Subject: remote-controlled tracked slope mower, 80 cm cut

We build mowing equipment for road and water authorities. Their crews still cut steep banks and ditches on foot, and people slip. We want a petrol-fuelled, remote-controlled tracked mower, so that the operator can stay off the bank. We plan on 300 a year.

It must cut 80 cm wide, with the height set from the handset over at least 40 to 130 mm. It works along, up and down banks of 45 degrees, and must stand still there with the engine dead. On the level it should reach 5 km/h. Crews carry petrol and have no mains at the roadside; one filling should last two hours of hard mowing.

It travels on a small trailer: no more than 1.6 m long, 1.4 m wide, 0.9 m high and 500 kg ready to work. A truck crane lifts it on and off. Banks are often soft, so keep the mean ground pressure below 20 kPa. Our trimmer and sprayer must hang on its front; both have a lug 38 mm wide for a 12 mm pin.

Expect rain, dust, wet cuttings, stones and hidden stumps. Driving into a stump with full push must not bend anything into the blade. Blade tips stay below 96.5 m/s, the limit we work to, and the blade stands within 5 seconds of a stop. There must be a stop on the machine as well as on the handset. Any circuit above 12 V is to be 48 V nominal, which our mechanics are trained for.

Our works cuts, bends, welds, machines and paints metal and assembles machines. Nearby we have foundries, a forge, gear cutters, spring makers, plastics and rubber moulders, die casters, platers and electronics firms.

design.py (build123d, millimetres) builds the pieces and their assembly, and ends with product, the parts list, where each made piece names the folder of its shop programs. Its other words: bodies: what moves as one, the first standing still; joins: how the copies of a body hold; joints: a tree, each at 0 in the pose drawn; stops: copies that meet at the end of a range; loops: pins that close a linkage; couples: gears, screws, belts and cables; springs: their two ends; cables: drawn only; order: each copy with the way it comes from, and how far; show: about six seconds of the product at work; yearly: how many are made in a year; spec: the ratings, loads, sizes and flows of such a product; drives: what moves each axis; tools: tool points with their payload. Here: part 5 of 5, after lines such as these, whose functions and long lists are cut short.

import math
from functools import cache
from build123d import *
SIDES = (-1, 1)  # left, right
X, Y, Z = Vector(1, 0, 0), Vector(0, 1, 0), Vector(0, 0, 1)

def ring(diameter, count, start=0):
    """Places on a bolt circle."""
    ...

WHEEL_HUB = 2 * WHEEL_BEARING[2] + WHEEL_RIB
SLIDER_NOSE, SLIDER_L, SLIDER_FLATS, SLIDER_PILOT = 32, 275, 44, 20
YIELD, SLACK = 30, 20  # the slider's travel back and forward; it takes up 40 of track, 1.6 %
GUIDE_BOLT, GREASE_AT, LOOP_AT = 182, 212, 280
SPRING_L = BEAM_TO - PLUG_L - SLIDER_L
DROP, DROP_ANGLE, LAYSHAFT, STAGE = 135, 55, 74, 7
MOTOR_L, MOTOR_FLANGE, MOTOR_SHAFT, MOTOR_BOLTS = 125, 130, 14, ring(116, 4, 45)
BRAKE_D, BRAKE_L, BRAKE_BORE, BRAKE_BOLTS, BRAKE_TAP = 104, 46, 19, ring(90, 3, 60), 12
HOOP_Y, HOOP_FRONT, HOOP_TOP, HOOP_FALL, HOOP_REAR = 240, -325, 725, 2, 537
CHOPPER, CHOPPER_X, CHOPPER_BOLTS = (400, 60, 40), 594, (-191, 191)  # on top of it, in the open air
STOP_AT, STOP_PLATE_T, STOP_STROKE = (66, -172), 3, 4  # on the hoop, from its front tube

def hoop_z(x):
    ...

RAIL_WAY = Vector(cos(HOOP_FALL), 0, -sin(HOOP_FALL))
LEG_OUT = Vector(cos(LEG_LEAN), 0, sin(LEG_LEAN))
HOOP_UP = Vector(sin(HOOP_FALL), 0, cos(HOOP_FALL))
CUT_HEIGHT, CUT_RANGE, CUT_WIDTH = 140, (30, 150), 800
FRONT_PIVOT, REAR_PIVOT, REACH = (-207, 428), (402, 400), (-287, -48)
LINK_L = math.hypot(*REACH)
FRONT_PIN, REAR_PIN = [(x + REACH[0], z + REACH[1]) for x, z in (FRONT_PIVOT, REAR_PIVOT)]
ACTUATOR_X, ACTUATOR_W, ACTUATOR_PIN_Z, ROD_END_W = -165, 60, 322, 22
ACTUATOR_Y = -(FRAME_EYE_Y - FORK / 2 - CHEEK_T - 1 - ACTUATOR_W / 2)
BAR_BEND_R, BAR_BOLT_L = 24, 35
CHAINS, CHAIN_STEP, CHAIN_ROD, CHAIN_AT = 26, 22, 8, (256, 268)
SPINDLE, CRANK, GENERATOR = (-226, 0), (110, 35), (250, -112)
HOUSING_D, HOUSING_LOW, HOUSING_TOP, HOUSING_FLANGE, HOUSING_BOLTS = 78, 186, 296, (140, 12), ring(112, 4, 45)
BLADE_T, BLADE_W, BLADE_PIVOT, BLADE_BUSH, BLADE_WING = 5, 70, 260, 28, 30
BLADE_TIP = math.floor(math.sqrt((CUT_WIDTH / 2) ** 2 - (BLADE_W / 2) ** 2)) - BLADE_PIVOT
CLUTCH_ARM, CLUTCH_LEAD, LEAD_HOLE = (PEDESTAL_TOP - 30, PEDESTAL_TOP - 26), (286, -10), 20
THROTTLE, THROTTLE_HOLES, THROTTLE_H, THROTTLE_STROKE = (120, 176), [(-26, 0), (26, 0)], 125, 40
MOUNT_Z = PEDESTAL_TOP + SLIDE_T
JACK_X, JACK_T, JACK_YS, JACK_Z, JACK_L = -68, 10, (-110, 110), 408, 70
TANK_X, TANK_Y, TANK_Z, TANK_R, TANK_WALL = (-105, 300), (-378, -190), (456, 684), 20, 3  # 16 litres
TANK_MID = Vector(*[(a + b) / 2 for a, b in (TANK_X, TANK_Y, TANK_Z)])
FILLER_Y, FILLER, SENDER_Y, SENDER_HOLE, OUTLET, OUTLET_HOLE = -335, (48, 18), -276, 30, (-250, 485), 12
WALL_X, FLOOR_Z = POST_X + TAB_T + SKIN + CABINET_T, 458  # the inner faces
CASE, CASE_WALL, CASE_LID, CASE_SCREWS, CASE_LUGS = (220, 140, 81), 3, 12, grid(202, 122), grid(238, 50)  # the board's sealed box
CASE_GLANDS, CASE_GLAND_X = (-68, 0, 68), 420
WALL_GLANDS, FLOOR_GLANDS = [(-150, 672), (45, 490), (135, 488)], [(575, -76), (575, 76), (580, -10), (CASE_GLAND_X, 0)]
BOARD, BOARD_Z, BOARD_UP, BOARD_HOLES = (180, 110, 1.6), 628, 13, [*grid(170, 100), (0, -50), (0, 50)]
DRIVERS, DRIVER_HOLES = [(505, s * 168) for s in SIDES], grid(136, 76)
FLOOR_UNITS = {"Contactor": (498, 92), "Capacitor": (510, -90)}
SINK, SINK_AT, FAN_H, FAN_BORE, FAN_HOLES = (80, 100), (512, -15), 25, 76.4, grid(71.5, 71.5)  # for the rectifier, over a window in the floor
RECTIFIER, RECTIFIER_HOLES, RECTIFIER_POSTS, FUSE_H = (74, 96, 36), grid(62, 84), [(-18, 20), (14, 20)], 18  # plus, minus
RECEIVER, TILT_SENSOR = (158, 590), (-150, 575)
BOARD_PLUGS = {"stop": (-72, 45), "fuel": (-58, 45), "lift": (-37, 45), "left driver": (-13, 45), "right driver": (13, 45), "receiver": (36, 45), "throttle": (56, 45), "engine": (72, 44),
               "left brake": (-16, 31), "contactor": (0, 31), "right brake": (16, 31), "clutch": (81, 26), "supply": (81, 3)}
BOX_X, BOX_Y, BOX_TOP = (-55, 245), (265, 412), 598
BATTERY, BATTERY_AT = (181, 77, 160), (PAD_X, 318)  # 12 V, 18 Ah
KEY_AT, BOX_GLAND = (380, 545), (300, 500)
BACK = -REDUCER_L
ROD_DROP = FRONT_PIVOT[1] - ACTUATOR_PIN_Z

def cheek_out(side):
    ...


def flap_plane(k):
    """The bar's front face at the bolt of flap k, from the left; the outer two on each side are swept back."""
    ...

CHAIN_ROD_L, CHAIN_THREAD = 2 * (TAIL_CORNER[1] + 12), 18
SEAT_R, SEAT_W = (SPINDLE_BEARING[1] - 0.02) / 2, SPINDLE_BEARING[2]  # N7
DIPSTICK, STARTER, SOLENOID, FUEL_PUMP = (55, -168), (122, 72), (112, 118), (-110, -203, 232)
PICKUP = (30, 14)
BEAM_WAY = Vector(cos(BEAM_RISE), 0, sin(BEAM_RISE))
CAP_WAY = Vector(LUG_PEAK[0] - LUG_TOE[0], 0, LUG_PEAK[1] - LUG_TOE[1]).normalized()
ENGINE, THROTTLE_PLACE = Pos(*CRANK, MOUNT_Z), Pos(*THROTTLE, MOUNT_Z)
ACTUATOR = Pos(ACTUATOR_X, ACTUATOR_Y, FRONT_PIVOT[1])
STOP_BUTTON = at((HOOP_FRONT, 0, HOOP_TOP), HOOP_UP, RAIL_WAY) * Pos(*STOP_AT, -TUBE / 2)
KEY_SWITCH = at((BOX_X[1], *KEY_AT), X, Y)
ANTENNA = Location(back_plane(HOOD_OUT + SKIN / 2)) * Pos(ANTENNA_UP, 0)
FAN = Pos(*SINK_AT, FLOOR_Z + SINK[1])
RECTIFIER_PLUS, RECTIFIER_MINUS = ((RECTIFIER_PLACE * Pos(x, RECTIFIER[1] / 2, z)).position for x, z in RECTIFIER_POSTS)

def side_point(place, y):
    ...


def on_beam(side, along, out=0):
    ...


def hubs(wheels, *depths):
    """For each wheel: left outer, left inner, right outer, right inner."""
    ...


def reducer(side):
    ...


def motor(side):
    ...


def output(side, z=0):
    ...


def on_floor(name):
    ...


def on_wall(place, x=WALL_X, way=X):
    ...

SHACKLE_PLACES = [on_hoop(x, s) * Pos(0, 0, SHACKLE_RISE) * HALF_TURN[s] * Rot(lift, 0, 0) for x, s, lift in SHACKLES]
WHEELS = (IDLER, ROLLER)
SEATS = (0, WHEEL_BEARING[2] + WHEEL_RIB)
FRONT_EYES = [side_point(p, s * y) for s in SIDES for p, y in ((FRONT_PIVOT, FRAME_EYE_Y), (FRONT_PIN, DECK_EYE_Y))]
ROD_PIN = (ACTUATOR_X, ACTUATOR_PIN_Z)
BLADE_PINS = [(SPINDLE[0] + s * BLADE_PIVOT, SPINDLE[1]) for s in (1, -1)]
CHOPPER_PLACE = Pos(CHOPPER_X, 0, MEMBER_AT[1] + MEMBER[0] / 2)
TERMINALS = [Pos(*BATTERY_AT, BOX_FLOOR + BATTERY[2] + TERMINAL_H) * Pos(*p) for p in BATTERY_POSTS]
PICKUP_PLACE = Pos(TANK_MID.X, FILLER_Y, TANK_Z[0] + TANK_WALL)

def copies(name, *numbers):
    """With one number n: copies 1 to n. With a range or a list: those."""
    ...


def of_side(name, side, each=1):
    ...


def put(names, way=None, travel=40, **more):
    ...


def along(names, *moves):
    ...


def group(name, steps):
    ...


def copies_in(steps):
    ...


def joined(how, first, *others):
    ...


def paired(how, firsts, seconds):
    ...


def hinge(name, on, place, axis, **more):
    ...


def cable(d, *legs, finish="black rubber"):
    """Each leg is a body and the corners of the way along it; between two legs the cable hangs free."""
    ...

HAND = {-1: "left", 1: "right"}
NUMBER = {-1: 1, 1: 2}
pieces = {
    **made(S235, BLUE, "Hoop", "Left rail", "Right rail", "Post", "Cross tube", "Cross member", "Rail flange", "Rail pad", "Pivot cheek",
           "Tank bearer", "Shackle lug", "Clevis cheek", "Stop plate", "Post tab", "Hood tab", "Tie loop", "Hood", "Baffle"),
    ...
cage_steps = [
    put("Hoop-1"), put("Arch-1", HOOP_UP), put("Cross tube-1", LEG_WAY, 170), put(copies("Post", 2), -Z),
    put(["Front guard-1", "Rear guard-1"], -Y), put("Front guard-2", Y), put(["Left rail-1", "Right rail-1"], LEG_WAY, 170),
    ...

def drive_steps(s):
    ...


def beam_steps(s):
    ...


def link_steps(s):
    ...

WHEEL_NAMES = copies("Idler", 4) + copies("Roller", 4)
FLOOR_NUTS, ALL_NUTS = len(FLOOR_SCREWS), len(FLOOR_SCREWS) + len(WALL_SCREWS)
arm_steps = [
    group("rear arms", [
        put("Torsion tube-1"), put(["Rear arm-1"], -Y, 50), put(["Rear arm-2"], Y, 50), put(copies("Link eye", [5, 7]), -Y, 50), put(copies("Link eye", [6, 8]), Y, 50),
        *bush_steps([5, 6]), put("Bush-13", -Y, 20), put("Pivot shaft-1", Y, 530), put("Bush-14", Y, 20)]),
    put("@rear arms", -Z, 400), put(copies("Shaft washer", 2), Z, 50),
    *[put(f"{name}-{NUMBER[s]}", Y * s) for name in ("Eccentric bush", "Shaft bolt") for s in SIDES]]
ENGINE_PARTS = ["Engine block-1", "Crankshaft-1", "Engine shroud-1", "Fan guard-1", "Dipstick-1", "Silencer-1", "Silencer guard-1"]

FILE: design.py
deck_steps = [
    put("Deck shell-1"), put(copies("Deck nut", 4), -Z), put(copies("Deck nut", range(5, 9)), Z),
    put("Nose plate-1", -X), put(copies("Nose cheek", 2), -X), *[put(f"Nose gusset-{NUMBER[s]}", (-0.43, 0.57 * s, 0.7)) for s in SIDES], put("Nose lip-1", -X),
    put(copies("Tail wing", 2), -Z), *[put(f"Tail gusset-{NUMBER[s]}", (0.44, 0.56 * s, 0.7)) for s in SIDES],
    put(copies("Deck lug", 4), Z), put(copies("Lug cap", 2), CAP_WAY.cross(Y)), put(copies("Actuator lug", 2) + copies("Arm lug", 2), Z),
    put([*copies("Deck rib", 3), "Chain comb-1"], -Z, 180), put("Spindle doubler-1", -Z, 180),
    group("pedestal", [put("Pedestal-1"), put("Weld nut-1", Y), put("Weld nut-2", -Y), put(copies("Slide nut", 4), -Z), put(copies("Jack lug", 2), Z)]), put("@pedestal", Z), put("Belt guard-1", X, 20), put("Belt gate-1", -X, 20),
    group("spindle", [
        put("Spindle housing-1"), put(["Spindle bearing inner-1", "Spindle bearing outer-1"], -Z), put("Spindle spacer-1", Z, 110), put(["Spindle bearing inner-2", "Spindle bearing outer-2"], Z),
        group("shaft", [put("Spindle-1"), put(copies("Drive pin", 2), -Z)]), put("@shaft", -Z, 160), put("Spindle key-1", X, 20)]),
    put("@spindle", -Z, 80), put(copies("Housing bolt", 4), Z), put("Spindle pulley-1", Z, 50), put("End washer-3", Z), put("End bolt-3", Z),
    group("power unit", [
        put("Engine slide-1"), put("Lead grommet-1", Z, 15), put(["Throttle case-1", "Throttle rod-1"], Z), put(copies("Throttle screw", 2), Z, 20),
        put(["Generator stator-1", "Generator rotor-1"], Z), put(copies("Generator bolt", 3), Z), along(ENGINE_PARTS, Z * 320), put(copies("Engine bolt", 4), -Z),
        put("Generator key-1", X, 12), put("Crank key-1", X, 20),
        group("pulleys", [put("Engine pulley-1"), put("Generator belt-1", in_place="wound"), put("Generator pulley-1", Vector(CRANK) - Vector(GENERATOR), 20)]),
        put("@pulleys", -Z, 90),  # both are laid into the belt and go on together, with the generator slid in, so that it passes no rim
        put("Generator washer-1", -Z), put("Generator end bolt-1", -Z),
        put(["Clutch rotor-1", "Clutch field-1"], -Z, 70), put("Clutch buffer-1", -Z, 50), put("Clutch stop-1", -Z, 60), put("End washer-4", -Z), put("Crank bolt-1", -Z, 50)]),
    put("@power unit", Z, 120), put("Blade belt-1", in_place="wound"),  # endless: laid on with the slide forward, then tensioned
    put(copies("Slide bolt", 4), Z), group("jacks", [put("Jack screw-1"), put("Jack nut-1", X, JACK_L)]), put("@jacks", -X, JACK_L), group("jacks 2", [put("Jack screw-2"), put("Jack nut-2", X, JACK_L)]), put("@jacks 2", -X, JACK_L),
    along("Belt cover-1", Z * 12, X * -42, Z * 40, X * -128, Z * 10, X * -92), put(copies("Cover bolt", 4), Z, 20), put("Shield-1", -X, 160), put(copies("Shield screw", 2), -Y, 20), put(copies("Shield screw", [3, 4]), Y, 20),
    put("Hatch-1", -Z), put(copies("Hatch bolt", 4), -Z),
    group("rotor", [put("Carrier-1"), put(copies("Blade", 2), -Z), put(copies("Blade bush", 2), -Z), put(copies("Blade bolt", 2), -Z, 50), put(copies("End washer", [5, 6]), Z), put(copies("Blade nut", 2), Z)]),
    put("@rotor", -Z, 60), put("Carrier washer-1", -Z), put("Carrier bolt-1", -Z, 50),
    group("flaps", [put("Flap bar-1"), *[put(copies(name, row), flap_plane(row[0] - 1).z_dir * k) for name, k in (("Flap", 1), ("Flap bolt", 1), ("Flap nut", -1)) for row in ([1, 2], [3, 4, 5, 6], [7, 8])]]),
    put("@flaps", -Z, 220),
    *[put(of_side(f"Bar {part}", s, 2), cheek_out(s) * k, BAR_BOLT_L) for part, k in (("bolt", 1), ("nut", -1)) for s in SIDES],
    *[step for s in SIDES for step in (put(f"Corner flap-{NUMBER[s]}", cheek_out(s)), put(copies("Flap bolt", [10 + s, 11 + s]), cheek_out(s)), put(copies("Flap nut", [10 + s, 11 + s]), -cheek_out(s), BAR_BOLT_L))],
    put("Chain rod-1", Y, CHAIN_ROD_L), put(copies("Chain", CHAINS), in_place="threaded"), put("Chain nut-1", -Y, 20), put("Chain nut-2", Y, 20),
]
lift_steps = [
    group("deck", deck_steps), put("@deck", -Z, 700), *[along(copies("Pivot shim", [10 + s, 11 + s]), Z * 50, Y * 75 * s, Z * 400) for s in SIDES], *[put(f"Arm bolt-{NUMBER[s]}", Y * s, 70) for s in SIDES],
    *link_steps(-1), *link_steps(1), along(["Actuator body-1", "Actuator rod-1"], Z * 160, X * -150), along("Trunnion screw-1", Y * -20, Z * 60), put("Trunnion screw-2", Y, 25),
    put("Rod pin-1", -Y, 55), along("Rod nut-1", Y * 16, X * -250, Z * 500)]
tank_steps = [
    group("tank", [
        put("Tank tray-1"), put(copies("Draw nut", 2), -Z), put("Tank-1", -Y, 200), put("Filler neck-1", Z), put(["Level sender-1", "Sender flange-1"], Z, 210),
        group("straps", [put(copies("Tank strap", 2)), put(copies("Strap stud", 4), Y), put(copies("Strap liner", 2), Y - Z, 20), put("Tank guard-1", -Y, 130), put(copies("Dome nut", 4), -Y)]), put("@straps", -Y, 240),
        put(copies("Strap bolt", 2), -Y), put(copies("Strap nut", 2), Y), put(copies("Draw buffer", 2), Y)]),
    along("@tank", X * 41, Y * -300), put(copies("Tray bolt", 3), Z, 20), put(copies("Draw bolt", 2), Z), put("Fuel outlet-1", X, 12), put("Fuel pickup-1", Z, 250), put("Tank cap-1", Z)]
cabinet_steps = [
    along("Chopper-1", Z * 2, X * 120), put(copies("Chopper screw", 2), Z, 15), along("Left panel-1", Z * 24, Y * 190, Z * 400), along("Right panel-1", Z * 24, Y * -190, Z * 400),
    group("cabinet", [
        put("Cabinet-1"), put(copies("Clinch nut M4", FLOOR_NUTS), -Z), put(copies("Clinch nut M4", range(FLOOR_NUTS + 1, ALL_NUTS + 1)), -X), put(copies("Clinch nut M5", 2), -HOOP_UP, 10),
        put(copies("Gland", 3), X, 20), put(copies("Gland nut", 3), -X, 20), put(copies("Gland", range(4, 8)), Z, 20), put(copies("Gland nut", range(4, 8)), -Z, 20),
        group("control box", [
            put("Control box-1"), put(copies("Gland", [8, 9, 10]), -Z, 20), put(copies("Gland nut", [8, 9, 10]), Z, 15), put("Control board-1", X, 90), put(copies("Board screw", len(BOARD_HOLES)), X, 80),
            put("Control lid-1", X), put(copies("Control lid screw", 4), X)]),
        put("@control box", X, 60), put(["Receiver-1", "Tilt sensor-1"], X), put(copies("Unit screw", range(FLOOR_NUTS + 1, ALL_NUTS + 1)), X),
        group("cooler", [
            put("Heat sink-1"), put("Rectifier-1", Y), put(copies("Rectifier screw", 4), Y), put(["Fan frame-1", "Fan rotor-1"], Z), put(copies("Fan screw", 4), Z),  # the rectifier lies on thermal paste
            put("Main fuse-1", Z), put("Fuse screw-1", Z)]),
        put("@cooler", Z, 260), put(copies("Sink screw", 4), -Z)]),
    put("@cabinet", X, 320), put(copies("Cabinet screw", 4), X),
    put([*copies("Motor driver", 2), *[f"{name}-1" for name in FLOOR_UNITS]], Z, 260), put(copies("Unit screw", FLOOR_NUTS), Z, 20),
    group("hood", [put("Hood-1"), put("Baffle-1", -LEG_OUT), put("Hole plug-1", HOOP_UP), put("Antenna-1", LEG_OUT), put("Antenna nut-1", -LEG_OUT)]), put("@hood", HOOP_UP + LEG_OUT, 100),
    put(copies("Hood screw", 3), LEG_OUT), put(copies("Hood top screw", 2), HOOP_UP),
    put(["Stop button body-1", "Stop button head-1"], HOOP_UP), put("Stop button nut-1", -HOOP_UP, 15), put("Stop button contacts-1", -HOOP_UP, 10)]
box_steps = [
    group("battery box", [put("Battery box-1"), put(copies("Clinch nut M5", range(3, 9)), -Z, 10), put("Gland-11", X, 20), put("Gland nut-11", -X, 20)]), along("@battery box", Z * 8, Y * 200),
    put(copies("Box bolt", 3), Z, 20), along("Battery-1", Z * 8.5, Y * 160), *[along(f"Hold-down-{k}", X * 18 * s, Z * 8.5, Y * 160) for k, s in enumerate(SIDES, 1)],
    put(copies("Hold-down screw", 2), Z, 20), put("Battery fuse-1", Z, 20), put(copies("Terminal screw", 2), Z, 15),
    put(["Key switch body-1", "Key switch key-1"], X), put("Key switch nut-1", -X, 15), put("Key switch contacts-1", Y, 60),
    group("lid", [put("Box lid-1"), put("Lid pad-1", -Z, 25)]), along("@lid", Z * 25, Y * 180), put(copies("Lid screw", 4), Z, 20)]
order = [*cage_steps, *arm_steps, *drive_steps(-1), *drive_steps(1), *lift_steps, *beam_steps(-1), *beam_steps(1), *tank_steps, *cabinet_steps, *box_steps,
         put("Motor guard-1", X), put(copies("Motor guard bolt", 2), X), put(copies("Shackle bow", 2), HOOP_UP), put("Shackle pin-1", -RAIL_WAY, 55), put("Shackle pin-2", RAIL_WAY, 55)]

# ---- What moves
bodies = {
    "frame": [],
    "rear arms": ["Torsion tube-1", *copies("Rear arm", 2), *copies("Link eye", range(5, 9)), *copies("Bush", range(9, 15))],
    "actuator": ["Actuator body-1", *copies("Trunnion screw", 2)],
    "lift": ["Actuator rod-1"], "throttle": ["Throttle rod-1"], "fan": ["Fan rotor-1"],
    "crankshaft": ["Crankshaft-1", "Crank key-1", "Engine pulley-1", "Clutch rotor-1", "End washer-4", "Crank bolt-1"],
    "generator": ["Generator rotor-1", "Generator key-1", "Generator pulley-1", "Generator washer-1", "Generator end bolt-1"],
    "spindle": ["Spindle-1", *copies("Spindle bearing inner", 2), "Spindle spacer-1", "Spindle key-1", "Spindle pulley-1", "End washer-3", "End bolt-3", *copies("Drive pin", 2), "Carrier-1",
                "Carrier washer-1", "Carrier bolt-1", *copies("Blade bush", 2), *copies("Blade bolt", 2), *copies("End washer", [5, 6]), *copies("Blade nut", 2)],
    "stop button": ["Stop button head-1"], "key": ["Key switch key-1"],
    "blade 1": ["Blade-1"], "blade 2": ["Blade-2"], **{f"shackle {k}": [f"Shackle bow-{k}", f"Shackle pin-{k}"] for k in (1, 2)},
}
bodies["deck"] = [c for c in copies_in(deck_steps) if not any(c in body for body in bodies.values())] + [
    *copies("Pivot sleeve", [2, 4, 5, 6]), *copies("Pivot shim", [3, 4, *range(7, 13)]), *[c for part in ("bolt", "washer", "nut") for c in copies(f"Link {part}", [2, 4])], *copies("Arm bolt", 2), "Rod pin-1", "Rod nut-1"]

def lift_at(height):
    """How far the actuator runs out from its drawn length to give this cut height."""
    rise = height - CUT_HEIGHT
    back = -math.sqrt(LINK_L**2 - (REACH[1] + rise) ** 2) - REACH[0]
    return round(math.hypot(back, ROD_DROP - rise) - ROD_DROP, 1)


joints = [  # actuator, links, rear arms and deck swing only as far as the lift takes them
    hinge("actuator", "frame", ACTUATOR.position, Y),
    {"name": "lift", "type": "slide", "on": "actuator", "moves": "lift", "at": list(ACTUATOR.position), "axis": [0, 0, -1], "range": [lift_at(h) for h in CUT_RANGE[::-1]]},
    hinge("rear arms", "frame", side_point(REAR_PIVOT, 0), Y), hinge("deck", "rear arms", side_point(REAR_PIN, 0), Y),
    hinge("crankshaft", "deck", (*CRANK, MOUNT_Z), -Z), hinge("spindle", "deck", (*SPINDLE, HOUSING_LOW + SEAT_W), -Z), hinge("generator", "deck", (*GENERATOR, MOUNT_Z), -Z),
    {"name": "throttle", "type": "slide", "on": "deck", "moves": "throttle", "at": [*THROTTLE, MOUNT_Z + THROTTLE_H / 2], "axis": [0, 0, -1], "range": [0, THROTTLE_STROKE]},
    hinge("fan", "frame", (FAN * Pos(0, 0, FAN_H / 2)).position, Z),
    *[hinge(f"blade {k + 1}", "spindle", (*p, CUT_HEIGHT), Z, slack=True) for k, p in enumerate(BLADE_PINS)],
    *[hinge(f"shackle {k + 1}", "frame", p.position, RAIL_WAY, slack=True) for k, p in enumerate(SHACKLE_PLACES)],
    {"name": "stop button", "type": "slide", "on": "frame", "moves": "stop button", "at": list((STOP_BUTTON * Pos(0, 0, 10)).position), "axis": list(-HOOP_UP), "range": [0, STOP_STROKE],
     "holds_by": ["Stop button head-1", "Stop button body-1"]},
    hinge("key", "frame", (KEY_SWITCH * Pos(0, 0, 8)).position, -X, range=[0, 90], holds_by=["Key switch key-1", "Key switch body-1"]),
]
loops = [{"between": ["lift", "deck"], "at": list(side_point(ROD_PIN, ACTUATOR_Y)), "axis": [0, 1, 0]}]
couples = [{"follows": "spindle", "drive": "crankshaft", "between": ["Spindle pulley-1", "Clutch rotor-1"], "belt": "Blade belt-1"},  # only while the clutch has current
           {"follows": "generator", "drive": "crankshaft", "between": ["Generator pulley-1", "Engine pulley-1"], "belt": "Generator belt-1"}]
drives = [{"joint": "lift", "by": ["Actuator body-1", "Actuator rod-1"], "rated": 4000, "peak": 4000, "speed": 8, "brake": True},
          {"joint": "crankshaft", "by": ["Engine block-1", "Crankshaft-1"], "rated": 28, "peak": 38.4, "speed": 21600},
          {"joint": "throttle", "by": ["Throttle case-1", "Throttle rod-1"], "rated": 50, "peak": 50, "speed": 30},
          {"joint": "fan", "by": ["Fan frame-1", "Fan rotor-1"], "rated": 0.004, "peak": 0.008, "speed": 18000}]
springs, stops = [], []
for s in SIDES:
    k, hand = NUMBER[s], HAND[s]
    idlers = [2 * k - 1, 2 * k]
    bodies[f"{hand} link"] = [f"Link rod-{k}", *of_side("Link eye", s, 2), *of_side("Bush", s, 4)]
    bodies[f"{hand} track"] = [f"Reducer output-{k}", f"Sprocket key-{k}", f"Sprocket hub-{k}", f"Sprocket-{k}", *of_side("Sprocket bolt", s, 4), f"End washer-{k}", f"End bolt-{k}"]
    bodies[f"{hand} layshaft"] = [f"Reducer layshaft-{k}"]
    bodies[f"{hand} motor"] = [f"Reducer input-{k}", f"Motor rotor-{k}", f"Brake disc-{k}"]
    bodies[f"{hand} tensioner"] = [f"Slider-{k}", f"Release rod-{k}", f"Release nut-{k}", f"Axle-{k}", *of_side("Wheel bearing inner", s, 4), *[c for part in ("spacer", "washer", "nut") for c in copies(f"Wheel {part}", idlers)]]
    joints += [hinge(f"{hand} link", "frame", FRONT_EYES[2 * k - 2], Y), hinge(f"{hand} track", "frame", output(s).position, -Y),
               hinge(f"{hand} layshaft", "frame", (reducer(s) * Pos(LAYSHAFT, 0, BACK / 2)).position, -Y), hinge(f"{hand} motor", "frame", motor(s).position, -Y),
               {"name": f"{hand} tensioner", "type": "slide", "on": "frame", "moves": f"{hand} tensioner", "at": list(on_beam(s, GUIDE_BOLT)), "axis": list(BEAM_WAY), "range": [-SLACK, YIELD]}]
    loops.append({"between": [f"{hand} link", "deck"], "at": list(FRONT_EYES[2 * k - 1]), "axis": [0, 1, 0]})
    couples += [{"follows": f"{hand} layshaft", "drive": f"{hand} track", "ratio": -STAGE, "between": [f"Reducer layshaft-{k}", f"Reducer output-{k}"], "unit": True},
                {"follows": f"{hand} motor", "drive": f"{hand} layshaft", "ratio": -STAGE, "between": [f"Reducer input-{k}", f"Reducer layshaft-{k}"], "unit": True}]
    drives.append({"joint": f"{hand} track", "by": [f"Motor stator-{k}", f"Motor rotor-{k}"], "rated": 235, "peak": 300, "speed": 636, "brake": True})
    springs.append({"copy": f"Tension spring-{k}", "from": ["frame", list(on_beam(s, SLIDER_L + SPRING_L))], "to": [f"{hand} tensioner", list(on_beam(s, SLIDER_L))]})
    stops += [{"joint": f"{hand} tensioner", "at": end, "between": [f"Slider-{k}", f"Guide bolt-{k}"]} for end in (-SLACK, YIELD)]
    for n in (*idlers, idlers[0] + 4, idlers[1] + 4):
        name = f"{hand} {'outer' if n % 2 else 'inner'} {'idler' if n < 5 else 'roller'}"
        bodies[name] = [WHEEL_NAMES[n - 1], *copies("Wheel bearing outer", [2 * n - 1, 2 * n])]
        joints.append(hinge(name, f"{hand} tensioner" if n < 5 else "frame", hubs(WHEELS, WHEEL_HUB / 2)[n - 1].position, -Y))
        couples.append({"follows": name, "drive": f"{hand} track", "between": [WHEEL_NAMES[n - 1], f"Sprocket-{k}"], "belt": f"Track-{k}"})

# ---- Joins; the welds in steel are MIG fillet or corner welds
# Pivot bolts, end bolts and wheel nuts are tightened to 40 N m, the blades' bolts to 80 and the carrier's to 120; keys and pins carry the torque.
joins = [
    *joined("weld", "Hoop-1", "Arch-1", "Cross tube-1", "Left rail-1", "Right rail-1", "Rear guard-1", "Stop plate-1",
            *[c for name in ("Post", "Front guard", "Hanger", "Shackle lug", "Clevis cheek") for c in copies(name, 2)]),
    *joined("weld", "Left rail-1", "Front guard-1", "Rear guard-1", "Rail flange-1", "Rail pad-1", "Pivot cheek-1", "Left web-1"),
    *joined("weld", "Right rail-1", "Front guard-2", "Rail flange-2", "Rail pad-2", "Pivot cheek-3", "Right web-1"),
    *joined("weld", "Left web-1", *copies("Pivot cheek", [1, 2, 5]), "Tank bearer-1"), *joined("weld", "Right web-1", *copies("Pivot cheek", [3, 4])),
    *joined("weld", "Cross member-1", *copies("Hanger", 2)), *paired("weld", copies("Hanger", 2) + copies("Post tab", 2), copies("Post", 2) * 2),
    *paired("weld", copies("Tie loop", [3, 4]), copies("Hanger", 2)), ["Tank bearer-1", "Post-1", "weld"], ["Hood tab-1", "Cross tube-1", "weld"],
    *paired("press", copies("Tube plug", 6), ["Left rail-1", "Right rail-1", "Hoop-1", "Hoop-1", "Post-1", "Post-2"]),
    *[j for name in ("Beam collar", "Beam plug", "Beam plate", "Roller hanger", "Grease cup", "Tie loop") for j in paired("weld", copies(name, 2), copies("Beam tube", 2))],
    *paired("press", copies("Bellows", 2), copies("Beam collar", 2)), *paired("clamp", copies("Hose clamp", 2), copies("Bellows", 2)),
    *paired("press", copies("Axle", 4) + copies("Axle", [3, 4]), copies("Slider", 2) + copies("Beam plate", 2) + copies("Roller hanger", 2)),
    *paired("press", copies("Wheel bearing outer", 16), [name for name in WHEEL_NAMES for _ in SEATS]),
    *joined("weld", "Link rod-1", *copies("Link eye", [1, 2])), *joined("weld", "Link rod-2", *copies("Link eye", [3, 4])),
    *joined("weld", "Torsion tube-1", *copies("Rear arm", 2), *copies("Link eye", [7, 8])), *paired("weld", copies("Link eye", [5, 6]), copies("Rear arm", 2)),
    *paired("press", copies("Bush", 14), copies("Link eye", [1, 1, 2, 2, 3, 3, 4, 4, 5, 5, 6, 6, 7, 8])),
    *joined("weld", "Deck shell-1", "Nose plate-1", "Pedestal-1", "Belt guard-1", "Belt gate-1", "Chain comb-1", "Spindle doubler-1", *copies("Deck lug", 4), *copies("Deck rib", 3),
            *[c for name in ("Nose gusset", "Nose cheek", "Tail gusset", "Tail wing", "Actuator lug", "Arm lug") for c in copies(name, 2)]),
    *joined("weld", "Spindle doubler-1", *copies("Deck rib", 2)),
    *joined("weld", "Nose plate-1", "Nose lip-1", *copies("Nose gusset", 2)),
    *paired("weld", copies("Nose gusset", 2), copies("Nose cheek", 2)),
    *paired("weld", copies("Lug cap", [1, 1, 2, 2]), copies("Deck lug", 4)), *joined("weld", "Pedestal-1", *copies("Weld nut", 2), *copies("Slide nut", 4), *copies("Jack lug", 2)),
    *joined("rests", "Chain rod-1", *copies("Chain", CHAINS)),  # the rod passes through each top link, so that they swing but can't come off
    *joined("press", "Deck shell-1", *copies("Deck nut", 8)), *joined("press", "Spindle housing-1", *copies("Spindle bearing outer", 2)), *joined("press", "Spindle-1", *copies("Drive pin", 2)),
    ["Filler neck-1", "Tank-1", "weld"], ["Fuel outlet-1", "Tank-1", "press"], *joined("press", "Tank tray-1", *copies("Draw nut", 2)), *paired("press", copies("Strap stud", 4), copies("Tank strap", [1, 1, 2, 2])),
    *joined("press", "Cabinet-1", *copies("Clinch nut M4", ALL_NUTS), *copies("Clinch nut M5", 2)), *joined("press", "Battery box-1", *copies("Clinch nut M5", range(3, 9))),
    ["Baffle-1", "Hood-1", "weld"], ["Hole plug-1", "Hood-1", "snap"], ["Lid pad-1", "Box lid-1", "glue"], *paired("glue", copies("Strap liner", 2), copies("Tank strap", 2)), ["Fuel pickup-1", "Tank-1", "rests"],
    ["Lead grommet-1", "Engine slide-1", "snap"], ["Level sender-1", "Tank-1", "snap"],
]

# ---- Electrics
# 48 V bus, 83 A, all in 16 mm2: generator -> three fuses 80 A -> active rectifier -> main fuse 100 A -> contactor -> capacitor -> two drivers and the chopper.
#   The generator's phases are three fine-stranded single cores, which hang in a free quarter turn between deck and cabinet and follow the lift.
#   The rectifier holds 48 V at any load and limits the current to 90 A. It loses 100 W at most, which warm its heat sink by 33 K; the fan hangs on its own 12 V output.
#   Downhill it runs the generator as a motor, and engine and blade take the 2.6 kW of 45 degrees at 1 m/s. The chopper takes the peaks; while it works, the drivers slow down.
#   Each driver feeds its motor (3 x 10 mm2; 63 A rated, 80 A at the peak) and reads its Hall sensors and thermistor (7 cores).
#   CAN runs from the control board to the drivers, and on from them to the rectifier and the tilt sensor. The controller ramps the drives, and more gently the higher the nose points.
#   Each of the board's three CAN sockets has a TVS array.
# 12 V, 25 A: battery, charged by the engine -> starter (16 mm2); battery -> 30 A fuse -> key switch -> control board (4 mm2) and its 25 A fuse. The board makes 5 V, 0.1 A,
#   feeds the receiver and the tilt sensor (0.3 A), and reads the fuel sender and the lift's potentiometer.
# 12 V stop rail, 24 A at most: two 30 A relays in series. Each is held through its own contact of the stop button and of the receiver, one on the plus side and one on the minus side,
#   so that a short between the channels drops the rail. The controller reads both channels and both relays, and arms them one after the other, so it finds a welded contact.
#   The rail feeds clutch (4 A), both brakes (2 A each), contactor coil (0.5 A), lift actuator (8 A, two 16 A relays), throttle actuator (1 A), start solenoid (2.4 A), fuel solenoid (1 A),
#   the ignition's relay and the drivers' enable inputs. A stop takes all their power and grounds the ignition; brakes and clutch are quenched at 27 V, and drop in 50 ms.
#   The rail swings negative while they do, so the throttle actuator's electronics, the enable inputs and the small coils hang behind diodes.
# No two sockets on the board are alike, except those of the two brakes and of the two drivers, which may be swapped. With the brakes' levers turned over, a dead machine can be towed.
# The cables end in booted ring terminals or keyed plugs, and those along the hoop are tied to it every 150; drawn as plain cords
RED, ORANGE = "red rubber", "orange rubber"
TOP_WAY, GENERATOR_WAY, LOW_WAY = (Vector(WALL_X, *p) for p in WALL_GLANDS)
BOX_WAY = Vector(BOX_X[1], *BOX_GLAND)
PLUS_POST, MINUS_POST = (p.position + Vector(6, 0, -3.5) for p in TERMINALS)
KEY_BLOCK = Vector(BOX_X[1] - 33, *KEY_AT)


def of_unit(name, x, y, z):
    return on_floor(name).position + Vector(x, y, z)


def of_engine(x, y, z):
    return ENGINE.position + Vector(x, y, z)


CASE_LEADS = [["lift", "stop", "fuel"], ["right driver", "receiver", "contactor", "left driver", "left brake", "right brake"], ["engine", "supply plus", "clutch", "supply minus", "throttle"]]
DRIP_Z = 497  # the leads' lowest bend under the control box


def plug(name, low=DRIP_Z, socket=None, up=0):
    """The corners of a lead from its socket on the board, down through its place in a gland of the control box."""
    y, z = BOARD_PLUGS[socket or name]
    leads, middle = next(pair for pair in zip(CASE_LEADS, CASE_GLANDS) if name in pair[0])
    x, beside_middle = ring(14, len(leads), 30)[leads.index(name)]
    x, middle, z = CASE_GLAND_X + x, middle + beside_middle, BOARD_Z + z + up
    return [Vector(WALL_X + BOARD_UP + BOARD[2], y, z), Vector(x + 6, y, z), Vector(x, middle, BOARD_Z - CASE[1] / 2 + 26), Vector(x, middle, low)]


def through(way, y, z, start, end):
    """The corners of a run from x = start to end, this far from the middle of a gland."""
    return [Vector(x, way.Y + y, way.Z + z) for x in (start, end)]


def jumper(d, start, end, z, finish="black rubber"):
    return cable(d, ("frame", start, (start.X, start.Y, z), (end.X, end.Y, z), end), finish=finish)


def by_rail(x, inward):
    return Vector(x, inward - HOOP_Y, hoop_z(x) - 11)


def from_hoop(name, y, z, start, x):
    """From the top gland down beside the control box, and up into it."""
    return [*through(TOP_WAY, y, z, start, x), Vector(x, y - 135, DRIP_Z - 6), *plug(name, DRIP_Z - 6)[::-1]]


def from_low(name, y, z, start, **more):
    """Through the low gland, and up into the control box."""
    way = plug(name, LOW_WAY.Z + z, **more)
    return [*through(LOW_WAY, y, z, start, way[-1].X + 12), *way[::-1]]


BUS_PLUS, BUS_MINUS = of_unit("Capacitor", -12, 0, 111), of_unit("Capacitor", 12, 0, 111)
RECTIFIER_BACK = SINK_AT[0] + RECTIFIER[0] / 2
PHASE_OUTLET, PHASES = Vector(GENERATOR[0] - 16, GENERATOR[1] + 25, MOUNT_Z + 184), ring(10, 3, 90)  # on the terminal box, at its end away from the cabinet; the three cores' places in their bundle
cables = [
    *[cable(8, ("deck", *[PHASE_OUTLET + Vector(-side, out, up) for out in (0, 5)]),
            ("frame", *through(GENERATOR_WAY, side, up, 358, SINK_AT[0] - RECTIFIER[0] / 2)), finish=ORANGE) for side, up in PHASES],
    jumper(8, RECTIFIER_PLUS + Z * (FUSE_H + 6), of_unit("Contactor", 12, 0, 72), 612, RED),
    jumper(8, of_unit("Contactor", -12, 0, 72), BUS_PLUS, 610, RED),
    jumper(8, RECTIFIER_MINUS, BUS_MINUS, 600),
    *[cable(8, ("frame", pole, (pole.X, pole.Y, 606), (550, FLOOR_GLANDS[2][1] + dy - 8, 606), *[(FLOOR_GLANDS[2][0], FLOOR_GLANDS[2][1] + dy, z) for z in (520, CHOPPER_PLACE.position.Z + CHOPPER[2])]), finish=colour)
      for pole, dy, colour in ((BUS_PLUS, 5, RED), (BUS_MINUS, -5, "black rubber"))],
    cable(2.5, ("frame", (RECTIFIER_BACK, 32, 535), (RECTIFIER_BACK + 14, 32, 535), (RECTIFIER_BACK + 14, 15, 570), (SINK_AT[0] + SINK[0] / 2, 15, 570))),  # fan
    cable(8, ("frame", PLUS_POST, PLUS_POST + X * 46, *through(BOX_WAY, -4.5, 4, 212, 302), (302, 258, 498)), ("deck", of_engine(SOLENOID[0] + 30, SOLENOID[1] + 30, 170), of_engine(SOLENOID[0] + 13, SOLENOID[1] + 13, 170)), finish=RED),
    cable(8, ("frame", MINUS_POST, MINUS_POST + X * 46, *through(BOX_WAY, 4.5, 4, 212, 313), (313, 258, 492)), ("deck", of_engine(STARTER[0] + 38, STARTER[1] + 38, 160), of_engine(STARTER[0] + 23.5, STARTER[1] + 23.5, 160))),
    cable(4.5, ("frame", (TERMINALS[0].position.X + 9, BATTERY_AT[1], 590), (KEY_BLOCK.X - 8, BATTERY_AT[1], 590), (KEY_BLOCK.X - 8, KEY_BLOCK.Y, 590), KEY_BLOCK + Vector(-8, 0, 19)), finish=RED),
    cable(4.5, ("frame", KEY_BLOCK - Z * 19, (KEY_BLOCK.X, KEY_BLOCK.Y, 495), *through(BOX_WAY, 3.5, -5, KEY_BLOCK.X, 330), *from_low("supply plus", 3.5, -7, 330, socket="supply", up=-3.6)), finish=RED),
    cable(4.5, ("frame", MINUS_POST - Y * 2, MINUS_POST + Vector(34, -2, 0), *through(BOX_WAY, -3.5, -5, 200, 322), *from_low("supply minus", -3.5, -7, 322, socket="supply", up=3.6))),
    cable(8, ("deck", of_engine(118, 0, 195), of_engine(165, 0, 195), of_engine(185, 30, 175)), ("frame", *from_low("engine", 7, 1, 358))),
    cable(6, ("deck", (CRANK[0] + 72, CRANK[1] - 21, 341), (*CLUTCH_LEAD, 341), (*CLUTCH_LEAD, 450), (CLUTCH_LEAD[0] + 15, CLUTCH_LEAD[1] + 70, 440)), ("frame", *from_low("clutch", -7, 0, 358))),
    cable(4, ("deck", *[THROTTLE_PLACE.position + Vector(x, 0, 45) for x in (18, 165)]), ("frame", *from_low("throttle", -1, 7, 358))),
    cable(5, ("deck", THROTTLE_PLACE.position + Z * THROTTLE_H, (*THROTTLE, 560), (THROTTLE[0], 205, 600), (THROTTLE[0] - 20, 195, 682), (-112, 165, 682), (-104, 150, 578), of_engine(-207, 30, 191))),  # Bowden cable
    cable(7, ("actuator", (ACTUATOR_X, ACTUATOR_Y + 28, 480), (ACTUATOR_X, ACTUATOR_Y + 56, 480), (ACTUATOR_X, ACTUATOR_Y + 56, 560)),
          ("frame", by_rail(-110, 28), by_rail(290, 28), *from_hoop("lift", 0, 5, 335, 436))),
    cable(6, ("frame", (STOP_BUTTON * Pos(10, 0, -36)).position, (STOP_BUTTON * Pos(50, 0, -36)).position, by_rail(-170, 21), by_rail(294, 21), *from_hoop("stop", -6, -2, 339, 427))),
    cable(4, ("frame", (TANK_MID.X + 13, SENDER_Y + 17, TANK_Z[1] + 5), (TANK_MID.X + 50, 35 - HOOP_Y, TANK_Z[1] + 5), (286, 35 - HOOP_Y, TANK_Z[1] + 5), *from_hoop("fuel", 5, -3, 331, 420))),
    cable(6, ("frame", *plug("receiver", 501), (452, 50, 512), (452, 105, 535), (440, RECEIVER[0], 585), (WALL_X + 40, RECEIVER[0], 585))),
    cable(3, ("frame", (on_wall(RECEIVER) * Pos(0, 30, 50)).position, (505, RECEIVER[0], 620), (505, RECEIVER[0] - 40, 650), (ANTENNA * Pos(0, 0, -36)).position + Z * 28, (ANTENNA * Pos(0, 0, -30)).position, (ANTENNA * Pos(0, 0, -12)).position)),
    cable(4, ("frame", *plug("contactor", 504), (460, 30, 506), (460, 92, 506), of_unit("Contactor", -23, 0, 48))),
    cable(4, ("frame", (DRIVERS[0][0] - 46, DRIVERS[0][1] - 8, FLOOR_Z + 48), (DRIVERS[0][0] - 46, DRIVERS[0][1] - 8, TILT_SENSOR[1]), (410, DRIVERS[0][1] - 8, TILT_SENSOR[1]), (WALL_X + 22, TILT_SENSOR[0] - 8, TILT_SENSOR[1]))),
    cable(4, ("frame", (DRIVERS[1][0] - 52, DRIVERS[1][1], FLOOR_Z + 48), (DRIVERS[1][0] - 52, DRIVERS[1][1], 548), (452, 52, 535), (SINK_AT[0] - RECTIFIER[0] / 2, 52, 535))),
    cable(11, ("frame", (TANK_X[1] + 14, OUTLET[0], OUTLET[1] + 20), (TANK_X[1] + 14, OUTLET[0], 608), (TANK_X[1] + 14, -170, 608), (260, -170, 608)),
          ("deck", of_engine(*FUEL_PUMP) + X * 45, of_engine(*FUEL_PUMP) + X * 23)),  # fuel hose
    cable(6, ("frame", (TANK_X[1] - 8, *OUTLET), (TANK_X[1] - 50, *OUTLET), *[PICKUP_PLACE.position + Vector(x, y, PICKUP[1] / 2) for x, y in ((-90, 100), (-90, 0), (-PICKUP[0] / 2, 0))])),  # pickup hose
]
for s, driver, hole in zip(SIDES, DRIVERS, FLOOR_GLANDS):
    def of_driver(x, y, z):
        return Vector(driver[0] + x, driver[1] + s * y, FLOOR_Z + z)

    def down(x, y, high, low):
        return [(hole[0] + x, hole[1] + s * y, z) for z in (high, low)]

    def of_motor(out, along):
        return (motor(s) * Pos(out, 0, -along)).position

    cables += [
        jumper(8, BUS_PLUS, of_driver(-45, -30, 50), 622, RED), jumper(8, BUS_MINUS, of_driver(-45, 30, 50), 634),
        cable(13, ("frame", of_driver(45, 7, 50), of_driver(45, 7, 96), *down(2, 3, 554, 404), of_motor(140, 58), of_motor(62, 58)), finish=ORANGE),
        cable(5, ("frame", of_driver(-42, 7, 48), of_driver(-42, 7, 72), of_driver(35, -38, 72), *down(-5, -5, 530, 385), of_motor(100, 84), of_motor(62, 84))),
        cable(5, ("frame", *plug(f"{HAND[s]} driver", 501), (446, s * 45, 512), (446, s * 112, 542), of_driver(-46, -7, 84), of_driver(-46, -7, 48))),
        cable(5, ("frame", *plug(f"{HAND[s]} brake", 432), (470, s * 20, 428), of_motor(100, MOTOR_L + 25), of_motor(BRAKE_D / 2, MOTOR_L + 25))),
    ]

product = {
    "name": "Remote-controlled tracked slope mower, 80 cm",
    "yearly": 300,
    "pieces": pieces, "bodies": bodies, "joins": joins, "joints": joints, "loops": loops, "couples": couples, "drives": drives, "springs": springs, "stops": stops, "cables": cables, "order": order,
    "tools": [{"on": "Blade-1", "at": [SPINDLE[0] + BLADE_PIVOT + BLADE_TIP, 0, CUT_HEIGHT], "payload_kg": 0}],
    "show": [{"move": {"throttle": 30, "crankshaft": 720, "lift": lift_at(60)}, "seconds": 2}, {"move": {"left track": 360, "right track": 360, "crankshaft": 2160, "fan": 720}, "seconds": 2.5, "steady": True},
             {"move": {"left track": 540, "right track": 180, "crankshaft": 2880, "lift": 0}, "seconds": 1.5}],
    "spec": {"size": [1350, 1240, 760], "grams": 380000, "volts": 48,
             "loads": [{"joint": "spindle", "newton_metres": 61}, *[{"joint": f"{HAND[s]} track", "newton_metres": 300} for s in SIDES]]},
}
